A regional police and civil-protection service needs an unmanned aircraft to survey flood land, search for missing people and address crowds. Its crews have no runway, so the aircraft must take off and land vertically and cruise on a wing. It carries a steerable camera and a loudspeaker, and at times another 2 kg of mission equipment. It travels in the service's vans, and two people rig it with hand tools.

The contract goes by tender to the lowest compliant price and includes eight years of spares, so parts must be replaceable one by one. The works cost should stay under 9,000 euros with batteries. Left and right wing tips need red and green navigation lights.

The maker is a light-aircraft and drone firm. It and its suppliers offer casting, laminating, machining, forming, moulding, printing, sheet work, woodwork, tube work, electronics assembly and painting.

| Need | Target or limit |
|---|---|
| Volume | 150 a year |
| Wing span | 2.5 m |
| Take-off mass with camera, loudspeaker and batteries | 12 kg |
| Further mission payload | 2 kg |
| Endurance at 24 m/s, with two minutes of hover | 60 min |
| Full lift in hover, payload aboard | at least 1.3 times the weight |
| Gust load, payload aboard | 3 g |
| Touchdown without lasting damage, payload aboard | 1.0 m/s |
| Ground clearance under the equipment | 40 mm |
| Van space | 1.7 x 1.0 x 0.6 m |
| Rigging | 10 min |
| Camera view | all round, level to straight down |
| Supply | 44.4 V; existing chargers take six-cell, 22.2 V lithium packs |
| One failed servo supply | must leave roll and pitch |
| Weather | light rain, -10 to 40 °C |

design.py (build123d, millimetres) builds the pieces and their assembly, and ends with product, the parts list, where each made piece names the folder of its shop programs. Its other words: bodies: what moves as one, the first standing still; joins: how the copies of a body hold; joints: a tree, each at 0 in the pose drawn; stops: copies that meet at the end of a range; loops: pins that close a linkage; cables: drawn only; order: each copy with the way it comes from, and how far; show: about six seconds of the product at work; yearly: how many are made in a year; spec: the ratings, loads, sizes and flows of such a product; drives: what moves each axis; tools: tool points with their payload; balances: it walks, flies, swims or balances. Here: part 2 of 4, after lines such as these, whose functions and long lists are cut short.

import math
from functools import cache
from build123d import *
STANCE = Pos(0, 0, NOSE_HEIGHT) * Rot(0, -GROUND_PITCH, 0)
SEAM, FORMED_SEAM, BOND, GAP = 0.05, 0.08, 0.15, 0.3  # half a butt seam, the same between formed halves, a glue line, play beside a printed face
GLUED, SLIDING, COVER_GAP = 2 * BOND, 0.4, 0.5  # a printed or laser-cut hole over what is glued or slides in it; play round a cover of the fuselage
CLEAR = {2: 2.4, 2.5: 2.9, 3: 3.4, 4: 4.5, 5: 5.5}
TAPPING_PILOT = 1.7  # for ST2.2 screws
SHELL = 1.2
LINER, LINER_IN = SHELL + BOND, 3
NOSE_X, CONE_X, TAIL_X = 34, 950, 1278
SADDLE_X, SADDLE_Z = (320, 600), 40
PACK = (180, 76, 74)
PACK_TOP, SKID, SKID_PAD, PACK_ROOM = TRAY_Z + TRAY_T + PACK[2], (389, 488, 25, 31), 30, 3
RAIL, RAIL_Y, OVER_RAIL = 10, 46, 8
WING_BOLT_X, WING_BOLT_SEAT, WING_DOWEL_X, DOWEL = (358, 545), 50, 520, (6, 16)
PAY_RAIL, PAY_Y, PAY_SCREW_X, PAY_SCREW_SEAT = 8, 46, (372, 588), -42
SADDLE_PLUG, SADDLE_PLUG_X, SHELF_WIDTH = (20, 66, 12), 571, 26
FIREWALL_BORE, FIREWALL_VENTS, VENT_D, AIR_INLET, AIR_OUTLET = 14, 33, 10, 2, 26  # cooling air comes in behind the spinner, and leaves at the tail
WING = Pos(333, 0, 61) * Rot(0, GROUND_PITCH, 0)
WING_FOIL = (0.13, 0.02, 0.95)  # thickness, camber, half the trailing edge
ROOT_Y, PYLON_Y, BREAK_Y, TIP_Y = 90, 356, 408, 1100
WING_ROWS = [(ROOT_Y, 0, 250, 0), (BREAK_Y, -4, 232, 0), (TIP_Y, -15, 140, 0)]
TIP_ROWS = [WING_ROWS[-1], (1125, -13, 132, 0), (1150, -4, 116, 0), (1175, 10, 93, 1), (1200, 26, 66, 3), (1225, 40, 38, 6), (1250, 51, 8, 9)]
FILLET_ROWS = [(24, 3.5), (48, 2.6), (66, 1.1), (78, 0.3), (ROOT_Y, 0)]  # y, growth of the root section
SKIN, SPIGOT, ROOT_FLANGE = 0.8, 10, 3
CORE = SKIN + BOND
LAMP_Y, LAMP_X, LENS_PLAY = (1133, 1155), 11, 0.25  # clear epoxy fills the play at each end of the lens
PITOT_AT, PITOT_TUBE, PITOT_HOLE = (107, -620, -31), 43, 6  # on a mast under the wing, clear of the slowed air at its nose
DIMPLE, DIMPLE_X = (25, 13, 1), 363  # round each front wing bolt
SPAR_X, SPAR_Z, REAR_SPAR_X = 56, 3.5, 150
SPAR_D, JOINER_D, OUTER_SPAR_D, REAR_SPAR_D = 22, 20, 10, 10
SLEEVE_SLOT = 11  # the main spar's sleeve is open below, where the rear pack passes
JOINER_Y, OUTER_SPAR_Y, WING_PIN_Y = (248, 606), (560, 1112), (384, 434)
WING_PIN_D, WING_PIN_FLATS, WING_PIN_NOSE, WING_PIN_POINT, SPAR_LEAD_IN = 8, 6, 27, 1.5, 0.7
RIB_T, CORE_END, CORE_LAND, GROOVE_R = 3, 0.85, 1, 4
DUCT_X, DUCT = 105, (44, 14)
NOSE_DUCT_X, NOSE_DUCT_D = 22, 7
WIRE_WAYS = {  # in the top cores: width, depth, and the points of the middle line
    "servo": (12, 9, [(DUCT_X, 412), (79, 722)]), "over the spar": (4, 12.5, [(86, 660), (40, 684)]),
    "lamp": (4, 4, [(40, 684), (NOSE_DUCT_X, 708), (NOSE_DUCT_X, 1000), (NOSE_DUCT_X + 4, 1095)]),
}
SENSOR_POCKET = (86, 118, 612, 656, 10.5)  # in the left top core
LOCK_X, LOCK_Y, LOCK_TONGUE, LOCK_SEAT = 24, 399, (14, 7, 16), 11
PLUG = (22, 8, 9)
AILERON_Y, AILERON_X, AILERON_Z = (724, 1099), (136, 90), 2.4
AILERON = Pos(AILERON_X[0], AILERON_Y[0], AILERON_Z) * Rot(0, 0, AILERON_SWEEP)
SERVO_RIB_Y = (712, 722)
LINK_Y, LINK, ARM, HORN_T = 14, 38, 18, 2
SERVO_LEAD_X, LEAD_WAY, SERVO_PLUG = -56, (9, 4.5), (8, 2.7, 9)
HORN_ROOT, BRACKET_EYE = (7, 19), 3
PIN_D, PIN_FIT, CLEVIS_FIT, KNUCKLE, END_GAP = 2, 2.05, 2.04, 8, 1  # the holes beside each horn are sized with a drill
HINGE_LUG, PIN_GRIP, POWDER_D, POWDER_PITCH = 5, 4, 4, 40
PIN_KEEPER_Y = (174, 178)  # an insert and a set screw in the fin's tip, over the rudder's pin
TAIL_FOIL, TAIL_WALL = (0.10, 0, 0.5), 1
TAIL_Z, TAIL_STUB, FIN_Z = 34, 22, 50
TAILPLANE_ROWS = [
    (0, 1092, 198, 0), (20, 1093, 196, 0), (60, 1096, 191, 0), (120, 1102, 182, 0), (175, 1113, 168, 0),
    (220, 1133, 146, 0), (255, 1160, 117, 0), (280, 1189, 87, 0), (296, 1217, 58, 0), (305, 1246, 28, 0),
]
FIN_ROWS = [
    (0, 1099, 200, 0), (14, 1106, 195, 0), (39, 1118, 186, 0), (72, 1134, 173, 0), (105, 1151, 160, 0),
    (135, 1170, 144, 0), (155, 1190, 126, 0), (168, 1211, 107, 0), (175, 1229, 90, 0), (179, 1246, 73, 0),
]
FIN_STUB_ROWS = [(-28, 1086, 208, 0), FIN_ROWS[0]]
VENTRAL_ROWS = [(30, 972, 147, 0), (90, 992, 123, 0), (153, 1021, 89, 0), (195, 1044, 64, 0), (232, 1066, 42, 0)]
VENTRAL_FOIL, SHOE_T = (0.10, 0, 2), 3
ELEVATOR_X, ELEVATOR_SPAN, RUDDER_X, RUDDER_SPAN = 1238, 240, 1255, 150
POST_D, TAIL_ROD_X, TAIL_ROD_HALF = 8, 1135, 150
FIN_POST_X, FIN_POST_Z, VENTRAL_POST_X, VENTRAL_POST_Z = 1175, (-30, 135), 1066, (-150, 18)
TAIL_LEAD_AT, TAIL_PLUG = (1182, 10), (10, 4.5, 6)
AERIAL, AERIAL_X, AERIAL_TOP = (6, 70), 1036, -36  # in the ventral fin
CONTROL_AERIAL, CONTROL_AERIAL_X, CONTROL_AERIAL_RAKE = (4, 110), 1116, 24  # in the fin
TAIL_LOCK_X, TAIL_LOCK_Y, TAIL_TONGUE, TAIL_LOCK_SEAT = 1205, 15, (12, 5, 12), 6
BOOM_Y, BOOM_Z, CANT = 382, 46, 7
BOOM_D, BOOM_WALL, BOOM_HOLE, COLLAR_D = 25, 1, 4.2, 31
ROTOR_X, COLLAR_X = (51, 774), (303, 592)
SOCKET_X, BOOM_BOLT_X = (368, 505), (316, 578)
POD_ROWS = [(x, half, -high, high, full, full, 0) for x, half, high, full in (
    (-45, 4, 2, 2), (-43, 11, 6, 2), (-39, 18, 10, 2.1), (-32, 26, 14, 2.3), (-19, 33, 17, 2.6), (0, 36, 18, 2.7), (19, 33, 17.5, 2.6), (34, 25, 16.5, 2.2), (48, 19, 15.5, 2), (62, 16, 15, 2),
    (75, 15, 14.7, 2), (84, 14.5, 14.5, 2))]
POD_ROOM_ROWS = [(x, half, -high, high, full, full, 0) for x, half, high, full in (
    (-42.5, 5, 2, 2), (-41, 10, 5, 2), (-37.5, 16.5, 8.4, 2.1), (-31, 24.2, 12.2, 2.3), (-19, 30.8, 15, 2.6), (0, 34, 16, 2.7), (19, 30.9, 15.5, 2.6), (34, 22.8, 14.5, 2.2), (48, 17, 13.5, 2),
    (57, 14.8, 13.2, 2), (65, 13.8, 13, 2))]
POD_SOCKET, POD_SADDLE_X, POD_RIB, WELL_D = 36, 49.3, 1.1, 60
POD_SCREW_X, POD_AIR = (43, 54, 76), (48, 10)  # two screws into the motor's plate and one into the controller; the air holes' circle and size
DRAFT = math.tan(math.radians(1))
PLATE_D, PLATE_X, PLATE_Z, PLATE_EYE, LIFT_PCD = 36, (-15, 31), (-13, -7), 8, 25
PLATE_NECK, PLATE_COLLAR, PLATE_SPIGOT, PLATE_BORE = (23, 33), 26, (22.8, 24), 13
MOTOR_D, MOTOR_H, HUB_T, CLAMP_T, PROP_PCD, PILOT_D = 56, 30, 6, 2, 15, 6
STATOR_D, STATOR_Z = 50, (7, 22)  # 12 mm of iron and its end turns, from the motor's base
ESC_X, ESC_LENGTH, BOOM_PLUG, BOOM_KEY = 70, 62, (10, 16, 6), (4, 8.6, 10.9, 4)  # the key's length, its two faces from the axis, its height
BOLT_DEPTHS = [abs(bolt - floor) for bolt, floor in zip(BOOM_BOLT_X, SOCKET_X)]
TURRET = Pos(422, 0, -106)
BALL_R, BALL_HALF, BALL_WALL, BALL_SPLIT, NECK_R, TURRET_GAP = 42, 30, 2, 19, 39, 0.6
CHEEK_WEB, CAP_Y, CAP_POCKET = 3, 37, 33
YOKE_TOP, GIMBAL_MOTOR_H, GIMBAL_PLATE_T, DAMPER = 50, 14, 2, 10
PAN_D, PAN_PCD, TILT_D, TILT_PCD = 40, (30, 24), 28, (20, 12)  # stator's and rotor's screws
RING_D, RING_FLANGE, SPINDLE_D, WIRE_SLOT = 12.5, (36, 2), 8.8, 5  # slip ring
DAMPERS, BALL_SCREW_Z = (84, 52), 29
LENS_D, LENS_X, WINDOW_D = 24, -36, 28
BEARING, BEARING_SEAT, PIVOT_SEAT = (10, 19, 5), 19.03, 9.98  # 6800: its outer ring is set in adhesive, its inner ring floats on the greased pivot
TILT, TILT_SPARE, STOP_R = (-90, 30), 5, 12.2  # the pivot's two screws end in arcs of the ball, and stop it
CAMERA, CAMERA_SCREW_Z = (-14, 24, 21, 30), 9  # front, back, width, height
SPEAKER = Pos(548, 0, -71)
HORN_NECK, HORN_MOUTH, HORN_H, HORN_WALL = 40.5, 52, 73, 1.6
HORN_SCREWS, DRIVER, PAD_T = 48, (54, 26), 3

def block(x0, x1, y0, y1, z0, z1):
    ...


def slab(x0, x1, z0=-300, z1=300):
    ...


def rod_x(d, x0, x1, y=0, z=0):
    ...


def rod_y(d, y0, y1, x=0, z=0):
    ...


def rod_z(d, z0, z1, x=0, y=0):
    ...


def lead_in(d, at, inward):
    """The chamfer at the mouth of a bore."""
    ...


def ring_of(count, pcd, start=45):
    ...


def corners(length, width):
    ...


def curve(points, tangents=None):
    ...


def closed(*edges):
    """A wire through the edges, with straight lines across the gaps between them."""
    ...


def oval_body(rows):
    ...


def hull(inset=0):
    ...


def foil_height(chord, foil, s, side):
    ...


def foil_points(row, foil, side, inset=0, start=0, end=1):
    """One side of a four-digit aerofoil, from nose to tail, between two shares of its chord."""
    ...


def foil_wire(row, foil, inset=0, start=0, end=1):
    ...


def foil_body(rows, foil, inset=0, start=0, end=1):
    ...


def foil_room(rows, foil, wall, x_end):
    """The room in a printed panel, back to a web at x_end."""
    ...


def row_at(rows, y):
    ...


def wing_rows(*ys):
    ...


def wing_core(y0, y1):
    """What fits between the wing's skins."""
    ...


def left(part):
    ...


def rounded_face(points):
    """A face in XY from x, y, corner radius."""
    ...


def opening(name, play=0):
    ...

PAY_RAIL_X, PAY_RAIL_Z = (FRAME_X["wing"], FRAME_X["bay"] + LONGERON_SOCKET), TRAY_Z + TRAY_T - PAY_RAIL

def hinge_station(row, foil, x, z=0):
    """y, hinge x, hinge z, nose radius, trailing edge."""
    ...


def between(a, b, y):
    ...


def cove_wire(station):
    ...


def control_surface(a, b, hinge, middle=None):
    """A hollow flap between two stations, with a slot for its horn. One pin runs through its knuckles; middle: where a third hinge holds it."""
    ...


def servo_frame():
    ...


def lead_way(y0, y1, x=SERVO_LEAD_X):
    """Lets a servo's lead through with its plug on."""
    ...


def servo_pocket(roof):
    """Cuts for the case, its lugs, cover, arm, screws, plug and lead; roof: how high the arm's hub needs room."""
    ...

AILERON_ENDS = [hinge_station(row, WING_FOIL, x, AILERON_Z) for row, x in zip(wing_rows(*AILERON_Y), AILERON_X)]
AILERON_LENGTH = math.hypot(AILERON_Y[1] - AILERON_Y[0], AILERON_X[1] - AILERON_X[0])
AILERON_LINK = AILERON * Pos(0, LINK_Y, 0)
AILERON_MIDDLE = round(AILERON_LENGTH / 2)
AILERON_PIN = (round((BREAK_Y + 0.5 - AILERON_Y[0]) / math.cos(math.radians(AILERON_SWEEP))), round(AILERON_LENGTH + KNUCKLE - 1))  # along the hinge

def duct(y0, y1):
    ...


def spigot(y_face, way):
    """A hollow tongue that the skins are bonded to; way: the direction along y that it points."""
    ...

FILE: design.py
def make_centre_section():
    """The fuselage's back with both wing roots, spar sleeves and bolt pillars."""
    roots = Solid.make_loft([foil_wire((y, *WING_ROWS[0][1:]), WING_FOIL, -grow) for y, grow in FILLET_ROWS])
    root_room = foil_body([(y, *WING_ROWS[0][1:]) for y in (10, ROOT_Y - 2)], WING_FOIL, 1.4, 0.03, 0.86)
    end = ROOT_Y + SPIGOT
    sleeves = [WING * rod_y(d + 3, -1, end, x, SPAR_Z) for d, x in ((SPAR_D, SPAR_X), (REAR_SPAR_D, REAR_SPAR_X))]
    pillars = [rod_z(13, SADDLE_Z, 100, x, RAIL_Y) for x in WING_BOLT_X] + [rod_z(11, SADDLE_Z, 100, WING_DOWEL_X, RAIL_Y)]
    dimple, under = (Solid.extrude(Pos(DIMPLE_X, RAIL_Y, 60) * SlotOverall(DIMPLE[0] + wall, DIMPLE[1] + wall).face(), (0, 0, 40)) for wall in (0, 3))
    with BuildPart() as half:
        add(hull() & opening("saddle", COVER_GAP))
        add(WING * roots)
        add(block(0, 700, -100, 0, -100, 100), mode=Mode.SUBTRACT)
        pillars.append(under - Pos(0, 0, -DIMPLE[2] - 1.6) * half.part)
        dimple -= Pos(0, 0, -DIMPLE[2]) * half.part
        add(hull(1.6).cut(*pillars), mode=Mode.SUBTRACT)
        add((WING * root_room).cut(*pillars), mode=Mode.SUBTRACT)
        add(WING * spigot(ROOT_Y, 1))
        add(sleeves)
        add(dimple, mode=Mode.SUBTRACT)
        add(block(*SKID, PACK_TOP + PACK_ROOM, PACK_TOP + PACK_ROOM + 3))  # the rear pack slides under this skid, whose pad keeps its tail down
        add(block(SKID[0] - 15, SKID[1], -1, PACK[1] / 2 + 1, 0, PACK_TOP + PACK_ROOM), mode=Mode.SUBTRACT)
        add(WING * block(SPAR_X - SLEEVE_SLOT / 2, SPAR_X + SLEEVE_SLOT / 2, -1, PACK[1] / 2 + 1, -20, SPAR_Z), mode=Mode.SUBTRACT)
        long, wide, high = SADDLE_PLUG  # a bridge holds the plug that mates as the wing comes down on its dowels
        add(hull(1) & slab(SADDLE_PLUG_X - long / 2 - 3, SADDLE_PLUG_X + long / 2 + 3, SADDLE_Z + 4, SADDLE_Z + 8))
        add(block(SADDLE_PLUG_X - long / 2 - BOND, SADDLE_PLUG_X + long / 2 + BOND, -50, wide / 2 + BOND, SADDLE_Z, SADDLE_Z + 9), mode=Mode.SUBTRACT)
        for x in WING_BOLT_X:
            add(rod_z(12, SADDLE_Z, SADDLE_Z + 2, x, RAIL_Y))
            add([rod_z(CLEAR[5], 0, 100, x, RAIL_Y), rod_z(9.5, WING_BOLT_SEAT, 100, x, RAIL_Y)], mode=Mode.SUBTRACT)
        add(rod_z(DOWEL[0] + SLIDING, 0, SADDLE_Z + 9, WING_DOWEL_X, RAIL_Y), mode=Mode.SUBTRACT)
        for d, x in ((SPAR_D, SPAR_X), (REAR_SPAR_D, REAR_SPAR_X)):
            add([WING * rod_y(d + GLUED, -2, end + 1, x, SPAR_Z), WING * lead_in(d, (x, end, SPAR_Z), (0, -1, 0))], mode=Mode.SUBTRACT)
        add(WING * duct(ROOT_Y - 5, end), mode=Mode.SUBTRACT)
        split(bisect_by=Plane.XZ, keep=Keep.BOTTOM)
        mirror(about=Plane.XZ)
    return half.part


def boom_axes(side):
    """Axes on a boom at x = 0, leaning outward with its motors."""
    return Pos(0, side * BOOM_Y, BOOM_Z) * Rot(-side * CANT, 0, 0)


@cache
def make_right_pylon():
    """The end of the centre wing, with both boom sockets, the wing lock and the connector."""
    boom = WING.inverse() * boom_axes(1)
    x0, x1 = COLLAR_X
    inner = PYLON_Y - SPIGOT
    with BuildPart() as collar:
        add(rod_x(COLLAR_D, x0, x1))
        chamfer(collar.edges().filter_by(GeomType.CIRCLE), 1.5)
    keep = [boom * rod_x(COLLAR_D - 1, x0, SOCKET_X[0] + 6), boom * rod_x(COLLAR_D - 1, SOCKET_X[1] - 6, x1), block(LOCK_X - 10, LOCK_X + 10, LOCK_Y - 9, BREAK_Y, -30, 30)]
    keep.append(block(DUCT_X - 13, DUCT_X + 13, BREAK_Y - PLUG[1], BREAK_Y, SPAR_Z - 6.5, SPAR_Z + 6.5))
    with BuildPart() as pylon:
        add(foil_body(wing_rows(PYLON_Y, BREAK_Y), WING_FOIL))
        add(boom * collar.part)
        add(foil_body(wing_rows(PYLON_Y + 2, BREAK_Y - 2), WING_FOIL, 1.4, 0.03, 0.86).cut(*keep), mode=Mode.SUBTRACT)
        add(boom * rod_x(BOOM_D + 2, SOCKET_X[0] + 7, SOCKET_X[1] - 7), mode=Mode.SUBTRACT)
        add(spigot(PYLON_Y, -1))
        for d, x in ((SPAR_D, SPAR_X), (REAR_SPAR_D, REAR_SPAR_X)):
            add(rod_y(d + 3, inner, BREAK_Y - 1, x, SPAR_Z))
            add([rod_y(d + GLUED, inner - 1, BREAK_Y + 1, x, SPAR_Z), lead_in(d, (x, inner, SPAR_Z), (0, 1, 0))], mode=Mode.SUBTRACT)
        add(duct(inner, PYLON_Y + 5), mode=Mode.SUBTRACT)
        for mouth, floor, bolt in zip(COLLAR_X, SOCKET_X, BOOM_BOLT_X):
            way = math.copysign(1, floor - mouth)
            long, wide, high = BOOM_PLUG
            seat = block(*sorted((floor, floor + way * long)), -wide / 2 - BOND, wide / 2 + BOND, -high / 2 - BOND, high / 2 + BOND)
            cuts = [rod_x(BOOM_D + SLIDING, mouth - way, floor), seat, lead_in(BOOM_D, (mouth, 0, 0), (way, 0, 0)), rod_y(CLEAR[4], -20, 20, bolt)]
            cuts += [rod_y(9, side * (COLLAR_D / 2 - 1), side * 20, bolt) for side in (-1, 1)]
            add([boom * cut for cut in cuts], mode=Mode.SUBTRACT)
            long, near, far, high = BOOM_KEY  # outboard of the socket, so that only this side's boom goes home
            add(boom * block(*sorted((floor + way, floor - way * long)), near, far, -high / 2, high / 2))
        w, h, length = LOCK_TONGUE
        add(block(LOCK_X - w / 2 - GAP, LOCK_X + w / 2 + GAP, BREAK_Y - length - 0.5, BREAK_Y + 1, SPAR_Z - h / 2 - 2 * GAP, SPAR_Z + h / 2), mode=Mode.SUBTRACT)
        add([rod_z(CLEAR[4], SPAR_Z - h / 2 - 1.5, 30, LOCK_X, LOCK_Y), rod_z(8.4, LOCK_SEAT, 30, LOCK_X, LOCK_Y)], mode=Mode.SUBTRACT)
        add(plug_seat(BREAK_Y - PLUG[1] - 1, BREAK_Y + 1), mode=Mode.SUBTRACT)
    return pylon.part


def make_left_pylon():
    return left(make_right_pylon())


def plug_seat(y0, y1):
    return block(DUCT_X - PLUG[0] / 2 - BOND, DUCT_X + PLUG[0] / 2 + BOND, y0, y1, SPAR_Z - PLUG[2] / 2 - BOND, SPAR_Z + PLUG[2] / 2 + BOND)


def make_right_root_rib():
    """Closes the outer wing, and carries its lock tongue, locating pin and plug, and the end of the aileron's pin."""
    face, back = BREAK_Y + GAP, BREAK_Y + GAP + ROOT_FLANGE
    w, h, length = LOCK_TONGUE
    with BuildPart() as rib:
        add(foil_body(wing_rows(face, back), WING_FOIL))
        add(spigot(back, 1))
        add([rod_y(JOINER_D + 3, face + 1, back + SPIGOT, SPAR_X, SPAR_Z), rod_y(WING_PIN_D + 4, face + 1, back + SPIGOT, REAR_SPAR_X, SPAR_Z)])
        add(AILERON * rod_y(9, AILERON_PIN[0] + 1, AILERON_PIN[0] + 10))
        add(block(DUCT_X - 13, DUCT_X + 13, face + 1, face + PLUG[1], SPAR_Z - 6.5, SPAR_Z + 6.5))
        with BuildSketch(Plane.XY.offset(SPAR_Z)):
            with Locations((LOCK_X, face + 1 - (length + 1) / 2)):
                Rectangle(w, length + 1)
            with Locations((LOCK_X, LOCK_Y)):
                Circle(2.5, mode=Mode.SUBTRACT)
        extrude(amount=h / 2, both=True)
        chamfer(rib.edges().group_by(Axis.Y)[0], 0.8)
        add(rod_y(JOINER_D + GLUED, face - 1, back + SPIGOT + 1, SPAR_X, SPAR_Z), mode=Mode.SUBTRACT)
        flats = [block(REAR_SPAR_X + x, REAR_SPAR_X + x + 2, face - 1, WING_PIN_Y[0] + WING_PIN_NOSE, -10, 20) for x in (-WING_PIN_FLATS / 2 - BOND - 2, WING_PIN_FLATS / 2 + BOND)]
        add(rod_y(WING_PIN_D + GLUED, face - 1, back + SPIGOT + 1, REAR_SPAR_X, SPAR_Z).cut(*flats), mode=Mode.SUBTRACT)
        add([AILERON * rod_y(PIN_D + SLIDING, AILERON_PIN[0] - 2, AILERON_PIN[0] + 11), AILERON * rod_y(7, AILERON_PIN[0] - 2, AILERON_PIN[0] + PIN_GRIP)], mode=Mode.SUBTRACT)
        add(plug_seat(face - 1, back + SPIGOT), mode=Mode.SUBTRACT)
    return rib.part


def make_left_root_rib():
    return left(make_right_root_rib())


def web_front(y):
    """x of the aileron web's front face."""
    station = between(*AILERON_ENDS, y)
    return station[1] - station[3] - 1.2 - RIB_T


def make_wing_pin():
    """A diamond pin, its point on z = 0: it sets the panel's incidence, and its flats take up any error in its distance from the joiner."""
    with BuildPart() as pin:
        Cylinder(WING_PIN_D / 2, WING_PIN_Y[1] - WING_PIN_Y[0], align=(Align.CENTER, Align.CENTER, Align.MIN))
        chamfer(pin.faces().sort_by(Axis.Z)[0].edges(), WING_PIN_POINT)
        with BuildSketch():
            with GridLocations(WING_PIN_FLATS + 4, 0, 2, 1):
                Rectangle(4, 2 * WING_PIN_D)
        extrude(amount=WING_PIN_NOSE, mode=Mode.SUBTRACT)
    return pin.part


CORE_Y = {"inner": (ROOT_Y + SPIGOT + 0.5, PYLON_Y - SPIGOT - 0.5), "outer": (BREAK_Y + ROOT_FLANGE + SPIGOT + 1, TIP_Y - SPIGOT - 0.5)}
CORE_GROOVES = {  # x, diameter, and the y where it ends
    "inner": [(SPAR_X, SPAR_D, PYLON_Y), (REAR_SPAR_X, REAR_SPAR_D, PYLON_Y)],
    "outer": [(SPAR_X, JOINER_D, JOINER_Y[1] + GROOVE_R + 1), (SPAR_X, OUTER_SPAR_D, TIP_Y), (REAR_SPAR_X, WING_PIN_D, WING_PIN_Y[1] + GROOVE_R + 1)],
}
SERVO_NOTCH = (SPAR_X - 9.5, SERVO_RIB_Y[0] - GAP, 773)  # the outer cores clear the servo rib aft of x, from y to y


def core_start(row, face):
    """The share of the chord where a core has the thickness of its blunt nose."""
    shares = (k / 10000 for k in range(1, 500))
    return next(s for s in shares if face * foil_points(row, WING_FOIL, face, CORE, s)[0][2] > CORE_LAND + FORMED_SEAM)


def core_section(y, face):
    row = row_at(WING_ROWS, y)
    return curve(foil_points(row, WING_FOIL, face, CORE, core_start(row, face), CORE_END))


def core_plan(panel, face):
    """A core's outline: x, y, corner radius."""
    (y0, y1), (x, n0, n1) = CORE_Y[panel], SERVO_NOTCH
    (nose0, tail0), (nose1, tail1) = ([(core_section(y, face) @ t).X for t in (0, 1)] for y in (y0, y1))
    if panel == "inner":
        return [(nose0, y0, 0), (tail0, y0, 0), (tail1, y1, 0), (nose1, y1, 0)]
    aft = [(tail0 + (tail1 - tail0) * (n0 - y0) / (y1 - y0), n0, 0), (x, n0, GROOVE_R), (x, n1, GROOVE_R), *[(web_front(y) - BOND, y, 0) for y in (n1, y1)]]
    return [(nose0, y0, 0), (tail0, y0, 0), *aft, (nose1, y1, 0)]


def core_slots(panel):
    """The straight slots in a top core: width, depth, from, to."""
    if panel == "inner":
        return [(12, 8, (DUCT_X + x, ROOT_Y), (DUCT_X + x, PYLON_Y)) for x in (-16, -5, 5, 16)]
    pin = [tuple((AILERON * Pos(0, y)).position)[:2] for y in (AILERON_PIN[0], 0)]
    return [(4, 4.5, *pin)] + [(width, depth, a, b) for width, depth, points in WIRE_WAYS.values() for a, b in zip(points, points[1:])]


def core_groove(x, d, y_end, face):
    """A tube's bed, as a ball cutter leaves it."""
    r = d / 2 + BOND
    with BuildPart() as groove:
        with BuildSketch(Plane.XZ):
            with Locations((x, SPAR_Z - 20 * face)):
                SlotCenterToCenter(40, 2 * r, rotation=90)
        extrude(amount=-y_end)
        fillet(groove.faces().sort_by(Axis.Y)[-1].edges(), GROOVE_R)
    return groove.part


@cache
def foam_core(panel, face):
    """Rigid PMI foam of 52 kg/m3 that fills the upper (face 1) or lower (-1) half of a right panel. It carries skins and seams, and beds the spars."""
    sections = [core_section(y, face) for y in CORE_Y[panel]]
    wires = [closed(top, Edge.make_line(*[((top @ t).X, (top @ t).Y, face * FORMED_SEAM) for t in (1, 0)])) for top in sections]
    with BuildPart() as core:
        add(Solid.make_loft(wires, True))
        if panel == "outer":
            extrude(rounded_face([(300, SERVO_NOTCH[1], 0), *core_plan(panel, face)[3:6], (web_front(TIP_Y) - BOND, TIP_Y, 0), (300, TIP_Y, 0)]), amount=30, both=True, mode=Mode.SUBTRACT)
        for groove in CORE_GROOVES[panel]:
            add(core_groove(*groove, face), mode=Mode.SUBTRACT)
        for width, depth, a, b in core_slots(panel) * (face > 0):
            with BuildSketch():
                SlotCenterPoint((Vector(a) + Vector(b)) / 2, b, width)
            extrude(amount=depth, mode=Mode.SUBTRACT)
    return core.part


def make_right_inner_top_core():
    return foam_core("inner", 1)


def make_right_inner_bottom_core():
    return foam_core("inner", -1)


def make_right_outer_top_core():
    return foam_core("outer", 1)


def make_right_outer_bottom_core():
    return foam_core("outer", -1)


def make_left_inner_top_core():
    return left(foam_core("inner", 1))


def make_left_inner_bottom_core():
    return left(foam_core("inner", -1))


def make_left_outer_top_core():
    x0, x1, y0, y1, depth = SENSOR_POCKET
    with BuildPart() as core:
        add(left(foam_core("outer", 1)))
        with BuildSketch():
            with Locations(((x0 + x1) / 2, -(y0 + y1) / 2)):
                RectangleRounded(x1 - x0, y1 - y0, GROOVE_R)
        extrude(amount=depth, mode=Mode.SUBTRACT)
    return core.part


def make_left_outer_bottom_core():
    with BuildPart() as core:
        add(left(foam_core("outer", -1)))
        add(rod_z(PITOT_HOLE, -30, 1, *PITOT_AT[:2]), mode=Mode.SUBTRACT)
    return core.part


WEB_Y = (SERVO_RIB_Y[1] + 1, TIP_Y - SPIGOT - 1)
WEB_RUN = Vector(web_front(WEB_Y[1]) - web_front(WEB_Y[0]), WEB_Y[1] - WEB_Y[0], 0)
WEB = Plane((web_front(WEB_Y[0]) + RIB_T / 2, WEB_Y[0], 0), x_dir=WEB_RUN, z_dir=WEB_RUN.cross(Vector(0, 0, 1))).location
BRACKET, BRACKET_TONGUE = AILERON * Pos(0, AILERON_MIDDLE, 0), 4


def make_aileron_web():
    """Closes the wing ahead of the aileron."""
    heights = []
    for y, lead, chord, _ in wing_rows(*WEB_Y):
        s = (web_front(y) + RIB_T - lead) / chord
        heights.append([foil_height(chord, WING_FOIL, s, side) - side * CORE for side in (-1, 1)])
    with BuildPart() as web:
        with BuildSketch():
            Polygon((0, heights[0][0]), (WEB_RUN.length, heights[1][0]), (WEB_RUN.length, heights[1][1]), (0, heights[0][1]), align=None)
            with Locations(tuple((WEB.inverse() * BRACKET).position)[:2]):
                Rectangle(HORN_T + GLUED, BRACKET_TONGUE + GLUED, mode=Mode.SUBTRACT)
        extrude(amount=RIB_T / 2, both=True)
    return web.part


def make_hinge_bracket():
    """The aileron's middle hinge."""
    shoulder, half = BOND + RIB_T / 2 - abs((WEB.inverse() * BRACKET).position.Z), BRACKET_TONGUE / 2
    with BuildPart() as bracket:
        with BuildSketch(Plane.XZ):
            Circle(BRACKET_EYE)
            Polygon((0, -BRACKET_EYE), (0, BRACKET_EYE), (shoulder, half + 2), (shoulder, half), (shoulder - RIB_T, half), (shoulder - RIB_T, -half), (shoulder, -half), (shoulder, -half - 2), align=None)
            Circle((PIN_D + GAP) / 2, mode=Mode.SUBTRACT)
        extrude(amount=HORN_T / 2, both=True)
    return bracket.part


def make_spar_bush():
    """Centres the outer spar in the joiner."""
    with BuildPart() as bush:
        Cylinder((JOINER_D - 2 - GLUED) / 2, JOINER_Y[1] - OUTER_SPAR_Y[0], align=(Align.CENTER, Align.CENTER, Align.MIN))
        Hole(OUTER_SPAR_D / 2 + BOND)
        chamfer(bush.edges().filter_by(GeomType.CIRCLE), 0.5)
    return bush.part


def make_right_servo_rib():
    """Holds the aileron's servo and its inner hinge."""
    y0, y1 = SERVO_RIB_Y
    funnel = Solid.make_cone(PIN_D / 2 + 2, PIN_D / 2 - 0.2, 2.2, Plane((0, y0 - AILERON_Y[0] - 0.8, 0), z_dir=(0, 1, 0)))  # for the pin; it starts clear of the slanting face
    with BuildPart() as rib:
        add([block(SPAR_X - 9, 200, y1 - 3, y1, -30, 30), block(AILERON_X[0] - 6, AILERON_X[0] + 8, y0, y1, -30, 30), rod_y(OUTER_SPAR_D + 4, y0, y1, SPAR_X, SPAR_Z)])
        add(AILERON_LINK * servo_frame())
        add(wing_core(y0 - 1, y1 + 60), mode=Mode.INTERSECT)
        add([AILERON_LINK * cut for cut in servo_pocket(5)], mode=Mode.SUBTRACT)
        add([rod_y(OUTER_SPAR_D + GLUED, y0 - 1, y1 + 60, SPAR_X, SPAR_Z), AILERON * rod_y(PIN_FIT, -20, 0), AILERON * funnel], mode=Mode.SUBTRACT)
    return rib.part


def make_left_servo_rib():
    return left(make_right_servo_rib())


@cache
def tip_body():
    return foil_body(TIP_ROWS, WING_FOIL)


def lamp_box(play=0):
    return block(-40, LAMP_X + play, LAMP_Y[0] - play, LAMP_Y[1] + play, -30, 30)


LED = Pos(LAMP_X, sum(LAMP_Y) / 2, 1.5) * Rot(0, -90, 0)


def make_right_wing_tip():
    inner, half = TIP_Y - SPIGOT, OUTER_SPAR_D / 2 + 1.5
    socket = block(SPAR_X - half, SPAR_X + half, inner, OUTER_SPAR_Y[1] + 2, -30, 30)  # holds the spar's end, from skin to skin
    with BuildPart() as tip:
        add(tip_body())
        add(foil_body(wing_rows(inner, TIP_Y + 1), WING_FOIL, CORE, end=0.68))
        add(foil_body(TIP_ROWS[:5], WING_FOIL, 1.2, 0.06, 0.62).cut(lamp_box(2), socket, block(-50, 200, 0, TIP_Y + 2, -30, 30)), mode=Mode.SUBTRACT)
        add([rod_y(OUTER_SPAR_D + GLUED, inner - 1, OUTER_SPAR_Y[1], SPAR_X, SPAR_Z), rod_y(NOSE_DUCT_D + 2, inner - 1, TIP_Y + 4, NOSE_DUCT_X + 4, 2)], mode=Mode.SUBTRACT)
        add([lamp_box(), LED * rod_z(4, -4, 1), AILERON * rod_y(PIN_D + GAP, AILERON_LENGTH, AILERON_PIN[1] + 0.5)], mode=Mode.SUBTRACT)
    return tip.part


def make_left_wing_tip():
    return left(make_right_wing_tip())


def make_right_lamp_lens():
    with BuildPart() as lens:
        add(tip_body() & block(-40, LAMP_X - SEAM, LAMP_Y[0] + LENS_PLAY, LAMP_Y[1] - LENS_PLAY, -30, 30))
        add(LED * rod_z(6.4, -1, 10), mode=Mode.SUBTRACT)
    return lens.part


def make_left_lamp_lens():
    return left(make_right_lamp_lens())


def make_right_aileron():
    return control_surface(*AILERON_ENDS, AILERON, AILERON_MIDDLE)


def make_left_aileron():
    return left(make_right_aileron())


# ---------------------------------------------------------------- booms

def cone_z(d, z0, z1, x=0, y=0):
    """A moulded boss or hole: d across at z0, and wider by its draft toward z1."""
    height = abs(z1 - z0)
    return Solid.make_cone(d / 2, d / 2 + height * DRAFT, height, Plane((x, y, z0), z_dir=(0, 0, z1 - z0)))


def cross_wall(x0, x1, lean):
    """Between two planes across the pod, which lean apart (lean 1) or together (-1) away from its parting."""
    spread = lean * 30 * DRAFT
    points = [(x0, 0), (x0 - spread, -30), (x1 + spread, -30), (x1, 0), (x1 + spread, 30), (x0 - spread, 30)]
    return Solid.extrude(Plane.XZ.offset(-50) * Face(Wire.make_polygon(points)), (0, -100, 0))


@cache
def pod_outside():
    return oval_body(POD_ROWS) & cross_wall(-60, POD_ROWS[-1][0], -1)


@cache
def pod_room():
    """Inside both shells, less the rib on the motor plate's collar, the tube's saddle and the boss under the plate."""
    with BuildPart() as room:
        add(oval_body(POD_ROOM_ROWS))
        add([cross_wall(x - POD_RIB, x, 1) for x in (POD_SOCKET - 0.6, POD_SADDLE_X)], mode=Mode.SUBTRACT)
        add([rod_x(BOOM_D + GLUED, POD_SOCKET, POD_ROWS[-1][0] + 20), rod_x(PLATE_COLLAR + GLUED, POD_SOCKET - 4, POD_SOCKET + 0.3)])
        add(cone_z(PLATE_EYE + 5, PLATE_Z[0] - BOND, -30), mode=Mode.SUBTRACT)
    return room.part


def pod_holes(side):
    """Through the top (side 1) or the bottom (-1) shell. Cooling air comes in below, and leaves through the motor's bell."""
    if side > 0:
        return [cone_z(WELL_D, 1, 30)]
    holes = [(PLATE_EYE + 1, 0, 0)] + [(POD_AIR[1], x, y) for x, y in ring_of(6, POD_AIR[0], 0)[1:]]
    holes += [(6.4, x, y) for x, y in ring_of(4, LIFT_PCD)] + [(6.2, x, 0) for x in POD_SCREW_X]  # for the key, and round the screws' heads
    return [cone_z(d, -1, -30, x, y) for d, x, y in holes]

def pod_shell(side):
    with BuildPart() as shell:
        add(pod_outside())
        add(pod_room(), mode=Mode.SUBTRACT)
        add(pod_holes(side), mode=Mode.SUBTRACT)
        split(bisect_by=Plane.XY, keep=Keep.TOP if side > 0 else Keep.BOTTOM)
    return shell.part


def make_pod_top():
    return pod_shell(1)


def make_pod_bottom():
    return pod_shell(-1)


def tube_sizes(end):
    """A boom tube's length and the place of its bolt, from the pod's end."""
    return abs(SOCKET_X[end] - ROTOR_X[end]) - POD_SOCKET, abs(BOOM_BOLT_X[end] - ROTOR_X[end]) - POD_SOCKET


def boom_tube(end):
    length, bolt = tube_sizes(end)
    with BuildPart() as tube:
        with BuildSketch(Plane.YZ):
            Circle(BOOM_D / 2)
            Circle(BOOM_D / 2 - BOOM_WALL, mode=Mode.SUBTRACT)
        extrude(amount=length)
        add([rod_y(BOOM_HOLE, -20, 20, bolt), *[rod_z(CLEAR[3], -20, 0, x - POD_SOCKET) for x in POD_SCREW_X]], mode=Mode.SUBTRACT)
    return tube.part


def make_front_boom():
    return boom_tube(0)


def make_rear_boom():
    return boom_tube(1)


def make_boom_liner():
    """Bonded into a tube's inner end, from x = 0: it holds the boom's plug, a solid bar takes the bolt's clamp, and its notch lies outboard."""
    outside = BOOM_D - 2 * BOOM_WALL - GLUED
    _, width, height = BOOM_PLUG
    length = max(BOLT_DEPTHS) + 8
    keep = [slab(-1, 10, -height / 2 - 2, height / 2 + 2), *[slab(x - 5, x + 5, -4, 4) for x in BOLT_DEPTHS]]
    with BuildPart() as liner:
        with BuildSketch(Plane.YZ):
            Circle(outside / 2)
        extrude(amount=length)
        add(rod_x(outside - 2.4, 0, length).cut(*keep), mode=Mode.SUBTRACT)
        add([rod_y(CLEAR[4], -15, 15, x) for x in BOLT_DEPTHS], mode=Mode.SUBTRACT)
        with BuildSketch(Plane.YZ):
            Rectangle(width + GLUED, height + GLUED)
        extrude(amount=BOOM_PLUG[0], mode=Mode.SUBTRACT)
        add(block(-1, BOOM_KEY[0] + 0.5, 0, BOOM_D, -BOOM_KEY[3] / 2 - GAP, BOOM_KEY[3] / 2 + GAP), mode=Mode.SUBTRACT)
    return liner.part


def make_motor_plate():
    """A paddle for the motor on a spigot in the boom, so that thrust and heat go from metal to metal."""
    end, r = POD_SOCKET + PLATE_SPIGOT[1], PLATE_SPIGOT[0] / 2
    with BuildPart() as plate:
        with BuildSketch():
            Polygon((PLATE_X[0], 0), (end, 0), (end, r - 0.8), (end - 0.8, r), (POD_SOCKET, r), (POD_SOCKET, PLATE_COLLAR / 2), (PLATE_NECK[1], PLATE_COLLAR / 2),
                    (PLATE_NECK[0], PLATE_D / 2), (PLATE_X[0], PLATE_D / 2), align=None)
        revolve(axis=Axis.X)
        add([slab(-30, PLATE_X[1], PLATE_Z[1], 30), slab(-30, PLATE_X[1], -30, PLATE_Z[0]), rod_x(PLATE_BORE, PLATE_X[1] - 2, end)], mode=Mode.SUBTRACT)
        with Locations((0, 0, PLATE_Z[1])):
            Hole(PLATE_EYE / 2)
            with PolarLocations(LIFT_PCD / 2, 4, 45):
                Hole(CLEAR[3] / 2)
        add([rod_z(3, -20, 0, x) for x in POD_SCREW_X[:2]], mode=Mode.SUBTRACT)
    return plate.part


def make_clamp_plate():
    with BuildPart() as plate:
        with BuildSketch():
            Circle(12)
            with PolarLocations(PROP_PCD / 2, 2):
                Circle(CLEAR[3] / 2, mode=Mode.SUBTRACT)
        extrude(amount=CLAMP_T)
    return plate.part


# ---------------------------------------------------------------- tail

TAILPLANE = Pos(0, TAIL_STUB + SEAM, TAIL_Z)
FIN = Pos(0, 0, FIN_Z + SEAM) * Rot(90, 0, 0)
VENTRAL = Rot(-90, 0, 0)
FLAP_ROOT = HINGE_LUG + END_GAP
CONTROL_AERIAL_AT = Pos(CONTROL_AERIAL_X, 2, 0) * Rot(0, 0, -CONTROL_AERIAL_RAKE)


def tail_stations(rows, hinge_x, span):
    return [hinge_station(row_at(rows, y), TAIL_FOIL, hinge_x) for y in (FLAP_ROOT, span)]


def tail_panel(rows, hinge_x, span, post_x, post_depth, fit, *solid):
    """A hollow panel with its post's sleeve, the servo's pocket, the cove for its flap and a lug for each end of the flap's pin."""
    a, b = tail_stations(rows, hinge_x, span)
    link = Pos(hinge_x, FLAP_ROOT + LINK_Y, 0)
    keep = [link * servo_frame(), rod_y(POST_D + 2.4, -1, post_depth + 2, post_x), block(post_x - 0.5, post_x + 0.5, -1, post_depth, -20, 20), block(1000, 1400, -1, 2, -20, 20)]
    with BuildPart() as panel:
        add(foil_body(rows, TAIL_FOIL))
        add(foil_room(rows[:-2], TAIL_FOIL, TAIL_WALL, hinge_x - a[3] - 2.5).cut(*keep, *solid), mode=Mode.SUBTRACT)
        add(Solid.make_loft([cove_wire(between(a, b, y)) for y in (HINGE_LUG, span + END_GAP)], True), mode=Mode.SUBTRACT)
        add([link * cut for cut in servo_pocket(4.6)], mode=Mode.SUBTRACT)
        add([rod_y(POST_D + fit, -1, post_depth, post_x), lead_in(POST_D, (post_x, 0, 0), (0, 1, 0))], mode=Mode.SUBTRACT)
        add([rod_y(PIN_FIT, -1, FLAP_ROOT, hinge_x), rod_y(PIN_D + GAP, span, span + KNUCKLE - 0.5, hinge_x)], mode=Mode.SUBTRACT)
        add([rod_y(7, -1, 6, post_x + x) for x in (-18, 18)], mode=Mode.SUBTRACT)  # let the powder out
    return panel.part


def tail_plug_seat(y0, y1, wall=BOND):
    return block(TAIL_LEAD_AT[0] - TAIL_PLUG[0] / 2 - wall, TAIL_LEAD_AT[0] + TAIL_PLUG[0] / 2 + wall, y0, y1, -TAIL_PLUG[1] / 2 - wall, TAIL_PLUG[1] / 2 + wall)


@cache
def make_right_tailplane():
    w, h, length = TAIL_TONGUE
    with BuildPart() as panel:
        add(tail_panel(TAILPLANE_ROWS, ELEVATOR_X, ELEVATOR_SPAN, TAIL_ROD_X, TAIL_ROD_HALF - TAIL_STUB + 1, SLIDING, tail_plug_seat(0, 11, 2)))
        add(tail_plug_seat(-1, TAIL_PLUG[2]), mode=Mode.SUBTRACT)
        with BuildSketch():  # the lock tongue
            with Locations((TAIL_LOCK_X, (1 - length) / 2)):
                Rectangle(w, length + 1)
            with Locations((TAIL_LOCK_X, TAIL_LOCK_Y - TAIL_STUB - SEAM)):
                Circle(2, mode=Mode.SUBTRACT)
        extrude(amount=h / 2, both=True)
        chamfer(panel.edges().group_by(Axis.Y)[0], 0.6)
    return panel.part


def make_left_tailplane():
    return left(make_right_tailplane())


def make_fin():
    """The rudder's pin is pushed in from the tip, and a set screw shuts it in."""
    d, _ = CONTROL_AERIAL
    with BuildPart() as fin:
        add(tail_panel(FIN_ROWS, RUDDER_X, RUDDER_SPAN, FIN_POST_X, FIN_POST_Z[1] - FIN_Z + 1, GLUED, CONTROL_AERIAL_AT * rod_y(d + 3, -4, 10)))
        add([rod_y(PIN_D + GAP, RUDDER_SPAN, 200, RUDDER_X), rod_y(4, PIN_KEEPER_Y[0] - 1, 200, RUDDER_X), CONTROL_AERIAL_AT * rod_y(d + GLUED, -6, 11)], mode=Mode.SUBTRACT)
    return fin.part


def make_right_elevator():
    return control_surface(*tail_stations(TAILPLANE_ROWS, ELEVATOR_X, ELEVATOR_SPAN), Pos(ELEVATOR_X, FLAP_ROOT, 0))


def make_left_elevator():
    return left(make_right_elevator())


def make_rudder():
    return control_surface(*tail_stations(FIN_ROWS, RUDDER_X, RUDDER_SPAN), Pos(RUDDER_X, FLAP_ROOT, 0))


def make_tail_cone():
    """Plugs into the shells, and carries the roots of tailplane and fin."""
    root = TAILPLANE_ROWS[0][1:]
    stub, fin_stub = Pos(0, 0, TAIL_Z), Pos(0, 0, FIN_Z) * Rot(90, 0, 0)
    w, h, length = TAIL_TONGUE
    keep = [rod_y(POST_D + 3, -30, 30, TAIL_ROD_X, TAIL_Z), rod_z(POST_D + 3, -60, 60, FIN_POST_X), rod_z(POST_D + 4, -60, 60, VENTRAL_POST_X)]
    keep += [block(TAIL_LOCK_X - 8, TAIL_LOCK_X + 8, y, y + 16, TAIL_Z - 6, 60) for y in (8, -24)]
    keep += [stub * tail_plug_seat(y, y + 8, 2) for y in (TAIL_STUB - TAIL_PLUG[2], TAIL_PLUG[2] - TAIL_STUB - 8)] + [rod_z(AERIAL[0] + 4, -60, AERIAL_TOP, AERIAL_X)]
    with BuildPart() as cone:
        add(hull() & slab(CONE_X + SEAM, TAIL_X))
        add(hull(SHELL + BOND) & slab(CONE_X - 16, CONE_X + 1))
        add(stub * foil_body([(y, *root) for y in (-TAIL_STUB, TAIL_STUB)], TAIL_FOIL))
        add(fin_stub * foil_body(FIN_STUB_ROWS, TAIL_FOIL))
        add((hull(SHELL) & slab(CONE_X + 3, TAIL_X - 1.5)).cut(*keep), mode=Mode.SUBTRACT)
        add(hull(LINER_IN) & slab(CONE_X - 20, CONE_X + 4), mode=Mode.SUBTRACT)
        add((stub * foil_room([(y, *root) for y in (2 - TAIL_STUB, TAIL_STUB - 2)], TAIL_FOIL, SHELL, ELEVATOR_X - 8)).cut(*keep), mode=Mode.SUBTRACT)
        add((fin_stub * foil_room([row_at(FIN_STUB_ROWS, y) for y in (-34, -2)], TAIL_FOIL, SHELL, RUDDER_X - 8)).cut(*keep), mode=Mode.SUBTRACT)
        add([rod_y(POST_D + GLUED, -30, 30, TAIL_ROD_X, TAIL_Z), rod_z(POST_D + GLUED, FIN_POST_Z[0], 60, FIN_POST_X), rod_z(POST_D + GLUED, -60, VENTRAL_POST_Z[1], VENTRAL_POST_X)], mode=Mode.SUBTRACT)
        for side in (-1, 1):
            ys = sorted((side * (TAIL_STUB - length - 0.5), side * 30))
            add(block(TAIL_LOCK_X - w / 2 - GAP, TAIL_LOCK_X + w / 2 + GAP, *ys, TAIL_Z - h / 2 - 2 * GAP, TAIL_Z + h / 2), mode=Mode.SUBTRACT)
            add([rod_z(CLEAR[3], TAIL_Z - 4, 60, TAIL_LOCK_X, side * TAIL_LOCK_Y), rod_z(6.4, TAIL_Z + TAIL_LOCK_SEAT, 60, TAIL_LOCK_X, side * TAIL_LOCK_Y)], mode=Mode.SUBTRACT)
            add([rod_y(4, side * (TAIL_STUB - PIN_GRIP - 0.5), side * 30, ELEVATOR_X, TAIL_Z), stub * tail_plug_seat(*sorted((side * 14, side * 30)))], mode=Mode.SUBTRACT)
            add(rod_z(9, 15, TAIL_Z, TAIL_LEAD_AT[0], side * TAIL_LEAD_AT[1]), mode=Mode.SUBTRACT)
        add([fin_stub * lead_way(-6, 10, RUDDER_X + SERVO_LEAD_X), rod_z(6, FIN_Z - 6, 60, CONTROL_AERIAL_X - 1), rod_z(AERIAL[0] + GLUED, -60, AERIAL_TOP + 1, AERIAL_X)], mode=Mode.SUBTRACT)
        add(rod_x(AIR_OUTLET, TAIL_X - 5, TAIL_X + 1, 0, -6), mode=Mode.SUBTRACT)
    return cone.part


def above_floor(z0, z1):
    """A level slab, in body axes."""
    return STANCE.inverse() * block(0, 1500, -100, 100, z0, z1)


def make_ventral_fin():
    """The third leg."""
    sleeve = [rod_z(POST_D + 2.4, VENTRAL_POST_Z[0] - 2, 0, VENTRAL_POST_X), block(VENTRAL_POST_X - 0.5, VENTRAL_POST_X + 0.5, -20, 20, VENTRAL_POST_Z[0], 0)]
    with BuildPart() as fin:
        add(VENTRAL * foil_body(VENTRAL_ROWS, VENTRAL_FOIL))
        add((VENTRAL * foil_body(VENTRAL_ROWS[:-1], VENTRAL_FOIL, 1.3, 0.06, 0.85)).cut(*sleeve), mode=Mode.SUBTRACT)
        add([hull(-SEAM), above_floor(-20, SHOE_T), rod_z(POST_D + GLUED, VENTRAL_POST_Z[0], 0, VENTRAL_POST_X)], mode=Mode.SUBTRACT)
    return fin.part


SHOE_X, SHOE = 1094, (42, 7)


def make_tail_shoe():
    with BuildPart() as shoe:
        with BuildSketch():
            SlotOverall(*SHOE)
        extrude(amount=SHOE_T)
    return shoe.part


# ---------------------------------------------------------------- payloads

GIMBAL_PLATE_Z = YOKE_TOP + GIMBAL_MOTOR_H
CHEEK_Y = BALL_HALF + TURRET_GAP
TILT_FACE = CHEEK_Y - GIMBAL_MOTOR_H


def make_belly_panel():
    """Carries the turret on four posts, and the horn on a flat pad."""
    seat = (TURRET * Pos(0, 0, GIMBAL_PLATE_Z - DAMPER)).position.Z
    posts = [(TURRET.position.X + x, y) for x, y in corners(*DAMPERS)]
    screws = [(x, side * PAY_Y) for x in PAY_SCREW_X for side in (-1, 1)]
    with BuildPart() as fairing:
        with BuildSketch(Plane.XZ):
            Polygon((0, 30), (45.5, 30), (51, 38), (51, 52), (0, 52), align=None)
        revolve(axis=Axis.Z)
    pad_d = 2 * (HORN_NECK - HORN_WALL - GAP)
    keep = [rod_z(9, -90, seat, x, y) for x, y in posts] + [rod_z(10, -90, PAY_RAIL_Z, x, y) for x, y in screws]
    with BuildPart() as panel:
        add(hull() & opening("belly", COVER_GAP))
        add([TURRET * fairing.part, SPEAKER * rod_z(pad_d, 0, 20)])
        add(hull(1.5).cut(*keep), mode=Mode.SUBTRACT)
        add([TURRET * rod_z(2 * BALL_R + 2, 20, 60), SPEAKER * rod_z(pad_d - 2.6, PAD_T, 19), SPEAKER * rod_z(10, -1, 10)], mode=Mode.SUBTRACT)
        for x, y in screws:
            add(rod_z(8, PAY_RAIL_Z - 2, PAY_RAIL_Z, x, y))
            add([rod_z(CLEAR[3], -90, 0, x, y), rod_z(6.5, -90, PAY_SCREW_SEAT, x, y)], mode=Mode.SUBTRACT)
        add([rod_z(4, seat - 7, seat + 1, x, y) for x, y in posts], mode=Mode.SUBTRACT)
        add([SPEAKER * rod_z(CLEAR[3], -1, 10, x, y) for x, y in corners(HORN_SCREWS, HORN_SCREWS)], mode=Mode.SUBTRACT)
    return panel.part


def make_speaker_horn():
    """An outer bell round the driver, joined at the mouth to the flare that carries the sound; its top follows the belly."""
    wall, throat, seat, skirt = HORN_WALL, 11, -DRIVER[1] - 1, 16
    with BuildPart() as horn:
        with BuildSketch(Plane.XZ):
            with BuildLine():
                Line((HORN_NECK, skirt), (HORN_NECK, -20))
                ThreePointArc((HORN_NECK, -20), (43.4, -45), (HORN_MOUTH, 4 - HORN_H))
                Polyline((HORN_MOUTH, 4 - HORN_H), (HORN_MOUTH, -HORN_H), (HORN_MOUTH - 3, -HORN_H))
                ThreePointArc((HORN_MOUTH - 3, -HORN_H), (24, -54), (throat, seat))
                Polyline((throat, seat), (20, seat), (20, seat - 2), (throat + 2.4, seat - 2))
                ThreePointArc((throat + 2.4, seat - 2), (25.3, -52.7), (47, 3 - HORN_H))
                Line((47, 3 - HORN_H), (49.6, 5 - HORN_H))
                ThreePointArc((49.6, 5 - HORN_H), (43.4 - wall, -45.3), (HORN_NECK - wall, -20))
                Polyline((HORN_NECK - wall, -20), (HORN_NECK - wall, skirt), (HORN_NECK, skirt))
            make_face()
        revolve(axis=Axis.Z)
        add(SPEAKER.inverse() * hull(-GAP), mode=Mode.SUBTRACT)
        with BuildSketch():  # bosses for the inserts
            with PolarLocations(HORN_SCREWS / math.sqrt(2), 4, 45):
                with Locations((1, 0)):
                    RectangleRounded(10, 8, 2)
                Circle(2, mode=Mode.SUBTRACT)
        extrude(amount=-9)
    return horn.part


def make_gimbal_plate():
    with BuildPart() as plate:
        with BuildSketch():
            Circle(PAN_D / 2 + 3)
            for angle in (1, -1):
                SlotCenterToCenter(math.hypot(*DAMPERS), 12, rotation=angle * math.degrees(math.atan2(DAMPERS[1], DAMPERS[0])))
            Circle(RING_D / 2 + BOND, mode=Mode.SUBTRACT)
            with GridLocations(*DAMPERS, 2, 2):
                Circle(CLEAR[3] / 2, mode=Mode.SUBTRACT)
            with PolarLocations(PAN_PCD[0] / 2, 4, 45):
                Circle(CLEAR[2.5] / 2, mode=Mode.SUBTRACT)
        extrude(amount=GIMBAL_PLATE_T)
    return plate.part


def ball(radius):
    """A sphere with its poles on the tilt axis."""
    return Rot(90, 0, 0) * Solid.make_sphere(radius)


def cap_radius():
    return math.sqrt(BALL_R ** 2 - CAP_Y ** 2)


def make_yoke():
    """The turret's neck, with a cheek on each side of the ball."""
    shoulder = math.sqrt(BALL_R ** 2 - NECK_R ** 2)
    with BuildPart() as yoke:
        with BuildSketch(Plane.XZ):
            with BuildLine():
                Polyline((0, -BALL_R), (0, YOKE_TOP), (NECK_R, YOKE_TOP), (NECK_R, shoulder))
                ThreePointArc((NECK_R, shoulder), (BALL_R, 0), (0, -BALL_R))
            make_face()
        revolve(axis=Axis.Z)
        add([ball(BALL_R + TURRET_GAP) & block(-60, 60, -CHEEK_Y, CHEEK_Y, -60, 60), block(-60, 60, -CHEEK_Y, CHEEK_Y, -60, 25)], mode=Mode.SUBTRACT)
        for side in (-1, 1):
            add([rod_y(CAP_POCKET, side * (CHEEK_Y + CHEEK_WEB), side * 50), rod_y(2 * cap_radius() + 2 * GAP, side * CAP_Y, side * 50)], mode=Mode.SUBTRACT)
            # Wire ways from the slip ring down each cheek
            add(rod_z(3.6, 10, YOKE_TOP + 1, 0, side * (CHEEK_Y + CHEEK_WEB + 0.6)), mode=Mode.SUBTRACT)
        add(block(-WIRE_SLOT / 2, WIRE_SLOT / 2, -34, 34, YOKE_TOP - 5, YOKE_TOP + 1), mode=Mode.SUBTRACT)  # also drives the slip ring's spindle by its flats
        for x, y in ring_of(4, PAN_PCD[1]):
            add([rod_z(CLEAR[2.5], 30, 60, x, y), rod_z(5.4, 30, YOKE_TOP - 3, x, y)], mode=Mode.SUBTRACT)
        add([rod_y(CLEAR[2], 20, 50, x, z) for x, z in ring_of(4, TILT_PCD[0])], mode=Mode.SUBTRACT)
        add([rod_y(6, 20, 50), rod_y(PIVOT_SHOULDER + 0.2, -50, -20), *[rod_y(TAPPING_PILOT, -50, -20, x) for x in (-STOP_R, STOP_R)]], mode=Mode.SUBTRACT)
        with BuildSketch(Plane.XY.offset(YOKE_TOP)):  # lightening pockets
            Circle(NECK_R - 2)
            Circle(PAN_D / 2 + 3, mode=Mode.SUBTRACT)
            Rectangle(10, 100, mode=Mode.SUBTRACT)
        extrude(amount=-11, mode=Mode.SUBTRACT)
    return yoke.part


def make_cheek_cap():
    """Its rim is z = 0."""
    with BuildPart() as cap:
        with Locations((0, 0, -CAP_Y)):
            Sphere(BALL_R)
        split(bisect_by=Plane.XY)
        add(rod_z(CAP_POCKET - GLUED, -1.2, 0))
        add((Pos(0, 0, -CAP_Y) * Solid.make_sphere(BALL_R - 1.2)) & rod_z(CAP_POCKET - 2.6, -2, 10), mode=Mode.SUBTRACT)
        add(block(-3, 3, -20, 20, -2, 0), mode=Mode.SUBTRACT)
    return cap.part


def drum(inset=0):
    return ball(BALL_R - inset) & block(-60, 60, inset - BALL_HALF, BALL_HALF - inset, -60, 60)


def make_ball_front():
    """Takes the window, the camera, the tilt motor on the right and the bearing on the left."""
    keep = [rod_y(TILT_D + 5, TILT_FACE - 2, 40), rod_y(2 * STOP_R + 6, -40, BEARING[2] + 1.5 - BALL_HALF), rod_x(LENS_D + 5, -50, LENS_X + 10)]
    keep += [block(BALL_SPLIT - 10, 50, -3.5, 3.5, *sorted((side * (BALL_SCREW_Z - 3.5), side * 50))) for side in (-1, 1)]
    with BuildPart() as shell:
        add(drum() & slab(-60, BALL_SPLIT))
        add(drum(BALL_WALL).cut(*keep), mode=Mode.SUBTRACT)
        add([rod_y(TILT_D + 1.5, TILT_FACE, 40), rod_y(BEARING_SEAT, -40, BEARING[2] - BALL_HALF), rod_y(BEARING[1] - 2.4, -40, 0)], mode=Mode.SUBTRACT)
        add([rod_y(CLEAR[2], 0, 40, x, z) for x, z in ring_of(4, TILT_PCD[1])], mode=Mode.SUBTRACT)
        add([rod_x(WINDOW_D + GLUED, -50, LENS_X - 1), rod_x(LENS_D - 3, -50, LENS_X), rod_x(LENS_D + GLUED, LENS_X, 0)], mode=Mode.SUBTRACT)
        add([rod_x(TAPPING_PILOT, BALL_SPLIT - 8, 50, 0, side * BALL_SCREW_Z) for side in (-1, 1)], mode=Mode.SUBTRACT)
        with BuildSketch(Plane.XZ.offset(BALL_HALF)):  # the tilt's end stops
            for start in (0, 180):
                SlotArc(Edge.make_circle(STOP_R, start_angle=start + TILT[0] - TILT_SPARE, end_angle=start + TILT[1] + TILT_SPARE), 2.8)
        extrude(amount=-2, mode=Mode.SUBTRACT)
    return shell.part


def make_ball_back():
    """Laps into the front shell, and holds the camera level in a socket."""
    _, back, wide, high = CAMERA
    bosses = [block(BALL_SPLIT, 50, -3.5, 3.5, *sorted((side * (BALL_SCREW_Z - 3.5), side * 50))) for side in (-1, 1)]
    lap = math.sqrt((BALL_R - BALL_WALL) ** 2 - BALL_SPLIT ** 2) - GAP
    with BuildPart() as shell:
        add(drum() & slab(BALL_SPLIT, 60))
        add(drum(BALL_WALL + 1.6).cut(*bosses) & slab(0, BALL_SPLIT + 2), mode=Mode.SUBTRACT)
        add(drum(BALL_WALL).cut(*bosses) & slab(BALL_SPLIT + 2, 60), mode=Mode.SUBTRACT)
        with BuildSketch(Plane.YZ.offset(BALL_SPLIT)):
            Circle(lap)
            Circle(lap - 1.2, mode=Mode.SUBTRACT)
            Rectangle(2 * (BALL_HALF - BALL_WALL - GAP), 100, mode=Mode.INTERSECT)
            Rectangle(8, 100, mode=Mode.SUBTRACT)
        extrude(amount=-2)
        with BuildSketch(Plane.YZ.offset(back + 2)):
            Rectangle(wide + 3.2, high + 3.2)
        extrude(amount=BALL_SPLIT - back - 2)
        add(block(0, back, -wide / 2 - 0.1, wide / 2 + 0.1, -high / 2 - 0.1, high / 2 + 0.1), mode=Mode.SUBTRACT)
        for side in (-1, 1):
            add(drum(BALL_WALL / 2) & rod_x(7, back + 1, 50, 0, side * CAMERA_SCREW_Z))
            add([rod_x(CLEAR[2], 0, 50, 0, side * CAMERA_SCREW_Z), rod_x(4.4, back + 3, 50, 0, side * CAMERA_SCREW_Z)], mode=Mode.SUBTRACT)
            add([rod_x(CLEAR[2], 0, 50, 0, side * BALL_SCREW_Z), rod_x(4.8, BALL_SPLIT + 3, 50, 0, side * BALL_SCREW_Z)], mode=Mode.SUBTRACT)
    return shell.part


PIVOT_SHOULDER, PIVOT_FLANGE, PIVOT_BORE = 12, (29, 1.5), 6.1
PIVOT_STEP = CHEEK_WEB + TURRET_GAP


def make_tilt_pivot():
    """A hollow stub for the 6800 bearing."""
    end, r = PIVOT_STEP + BEARING[2], PIVOT_SEAT / 2
    with BuildPart() as pivot:
        with BuildSketch(Plane.XZ):
            Polygon((PIVOT_BORE / 2, -PIVOT_FLANGE[1]), (PIVOT_FLANGE[0] / 2, -PIVOT_FLANGE[1]), (PIVOT_FLANGE[0] / 2, 0), (PIVOT_SHOULDER / 2, 0), (PIVOT_SHOULDER / 2, PIVOT_STEP),
                    (r, PIVOT_STEP), (r, end - 0.4), (r - 0.4, end), (PIVOT_BORE / 2, end), align=None)
        revolve(axis=Axis.Z)
        with PolarLocations(STOP_R, 2):
            Hole(CLEAR[2] / 2)
    return pivot.part


# ---------------------------------------------------------------- bought parts

HEADS = {"ISO4762": {2: (3.8, 2), 2.5: (4.5, 2.5), 3: (5.5, 3), 5: (8.5, 5)}, "ISO7380": {2.5: (4.7, 1.4), 3: (5.7, 1.65), 4: (7.6, 2.2), 5: (9.5, 2.75)}, "TAPPING": {2.2: (4.2, 1.8)}}
NUTS = {3: (5.5, 4), 4: (7, 5)}


@cache
def fastener(name):
    """A screw, nut or insert by its standard's name."""
    kind, size = name.split()
    d, *rest = (float(v) for v in size.lstrip("M").split("x"))
    with BuildPart() as part:
        if kind in HEADS:
            head, height = HEADS[kind][d]
            add(rod_z(d, -rest[0], 0))
            add(rod_z(head, 0, height))
            fillet(part.edges().sort_by(Axis.Z)[-1], height * (0.1 if kind == "ISO4762" else 0.7))
            with BuildSketch(Plane.XY.offset(height)):
                RegularPolygon(0.36 * d, 6)
            extrude(amount=-height / 2, mode=Mode.SUBTRACT)
        elif kind == "ISO4026":
            add(rod_z(d, -rest[0], 0))
            with BuildSketch():
                RegularPolygon(d / 4, 6, major_radius=False)
            extrude(amount=-d / 2, mode=Mode.SUBTRACT)
        elif kind == "ISO10511":
            with BuildSketch():
                RegularPolygon(NUTS[d][0] / 2, 6, major_radius=False)
                Circle(d / 2, mode=Mode.SUBTRACT)
            extrude(amount=NUTS[d][1])
        else:
            add(rod_z(d + 1, -rest[0], 0) - rod_z(d, -rest[0], 0))
    return part.part


def tube(d, bore, length):
    with BuildPart() as part:
        with BuildSketch():
            Circle(d / 2)
            if bore:
                Circle(bore / 2, mode=Mode.SUBTRACT)
        extrude(amount=length)
    return part.part


def telescoping(d, bore, length, inner):
    """A carbon tube with a lead-in at both ends: in its bore, or outside if it is the inner one of the pair."""
    with BuildPart() as part:
        add(tube(d, bore, length))
        chamfer(part.edges().filter_by(GeomType.CIRCLE).group_by(SortBy.RADIUS)[-inner], SPAR_LEAD_IN)
    return part.part


def unit(length, width, height, radius=2):
    """A boxed unit, standing on z = 0."""
    with BuildPart() as part:
        with BuildSketch():
            RectangleRounded(length, width, radius)
        extrude(amount=height)
    return part.part


def make_lift_stator():
    low, high = STATOR_Z
    with BuildPart() as stator:
        add([rod_z(40, 0, 5.5), rod_z(16, 0, high + 1), rod_z(STATOR_D, low, high)])
        with BuildSketch(Plane.XY.offset(low)):  # slots between the wound teeth
            with PolarLocations(STATOR_D / 2 - 4, 12):
                Rectangle(10, 2)
        extrude(amount=high - low, mode=Mode.SUBTRACT)
        add([rod_z(PILOT_D, -1, MOTOR_H)] + [rod_z(3, 0, 5.5, x, y) for x, y in ring_of(4, LIFT_PCD)], mode=Mode.SUBTRACT)
    return stator.part


def make_lift_rotor():
    r, bore, (low, high) = MOTOR_D / 2, STATOR_D / 2 + 0.5, STATOR_Z
    with BuildPart() as rotor:
        with BuildSketch(Plane.XZ):
            Polygon((0, 1), (2.97, 1), (2.97, high + 1), (8, high + 1), (8, high + 1.5), (bore, high + 1.5), (bore, low), (r, low), (r, MOTOR_H - 5), (r - 3, MOTOR_H - 3),
                    (12, MOTOR_H - 2), (12, MOTOR_H), (PILOT_D / 2, MOTOR_H), (PILOT_D / 2, MOTOR_H + 4), (0, MOTOR_H + 4), align=None)
        revolve(axis=Axis.Z)
        add([rod_z(8, high, MOTOR_H, x, y) for x, y in ring_of(8, 37)] + [rod_z(3, MOTOR_H - 6, MOTOR_H, x, y) for x, y in ring_of(2, PROP_PCD, 0)], mode=Mode.SUBTRACT)
    return rotor.part
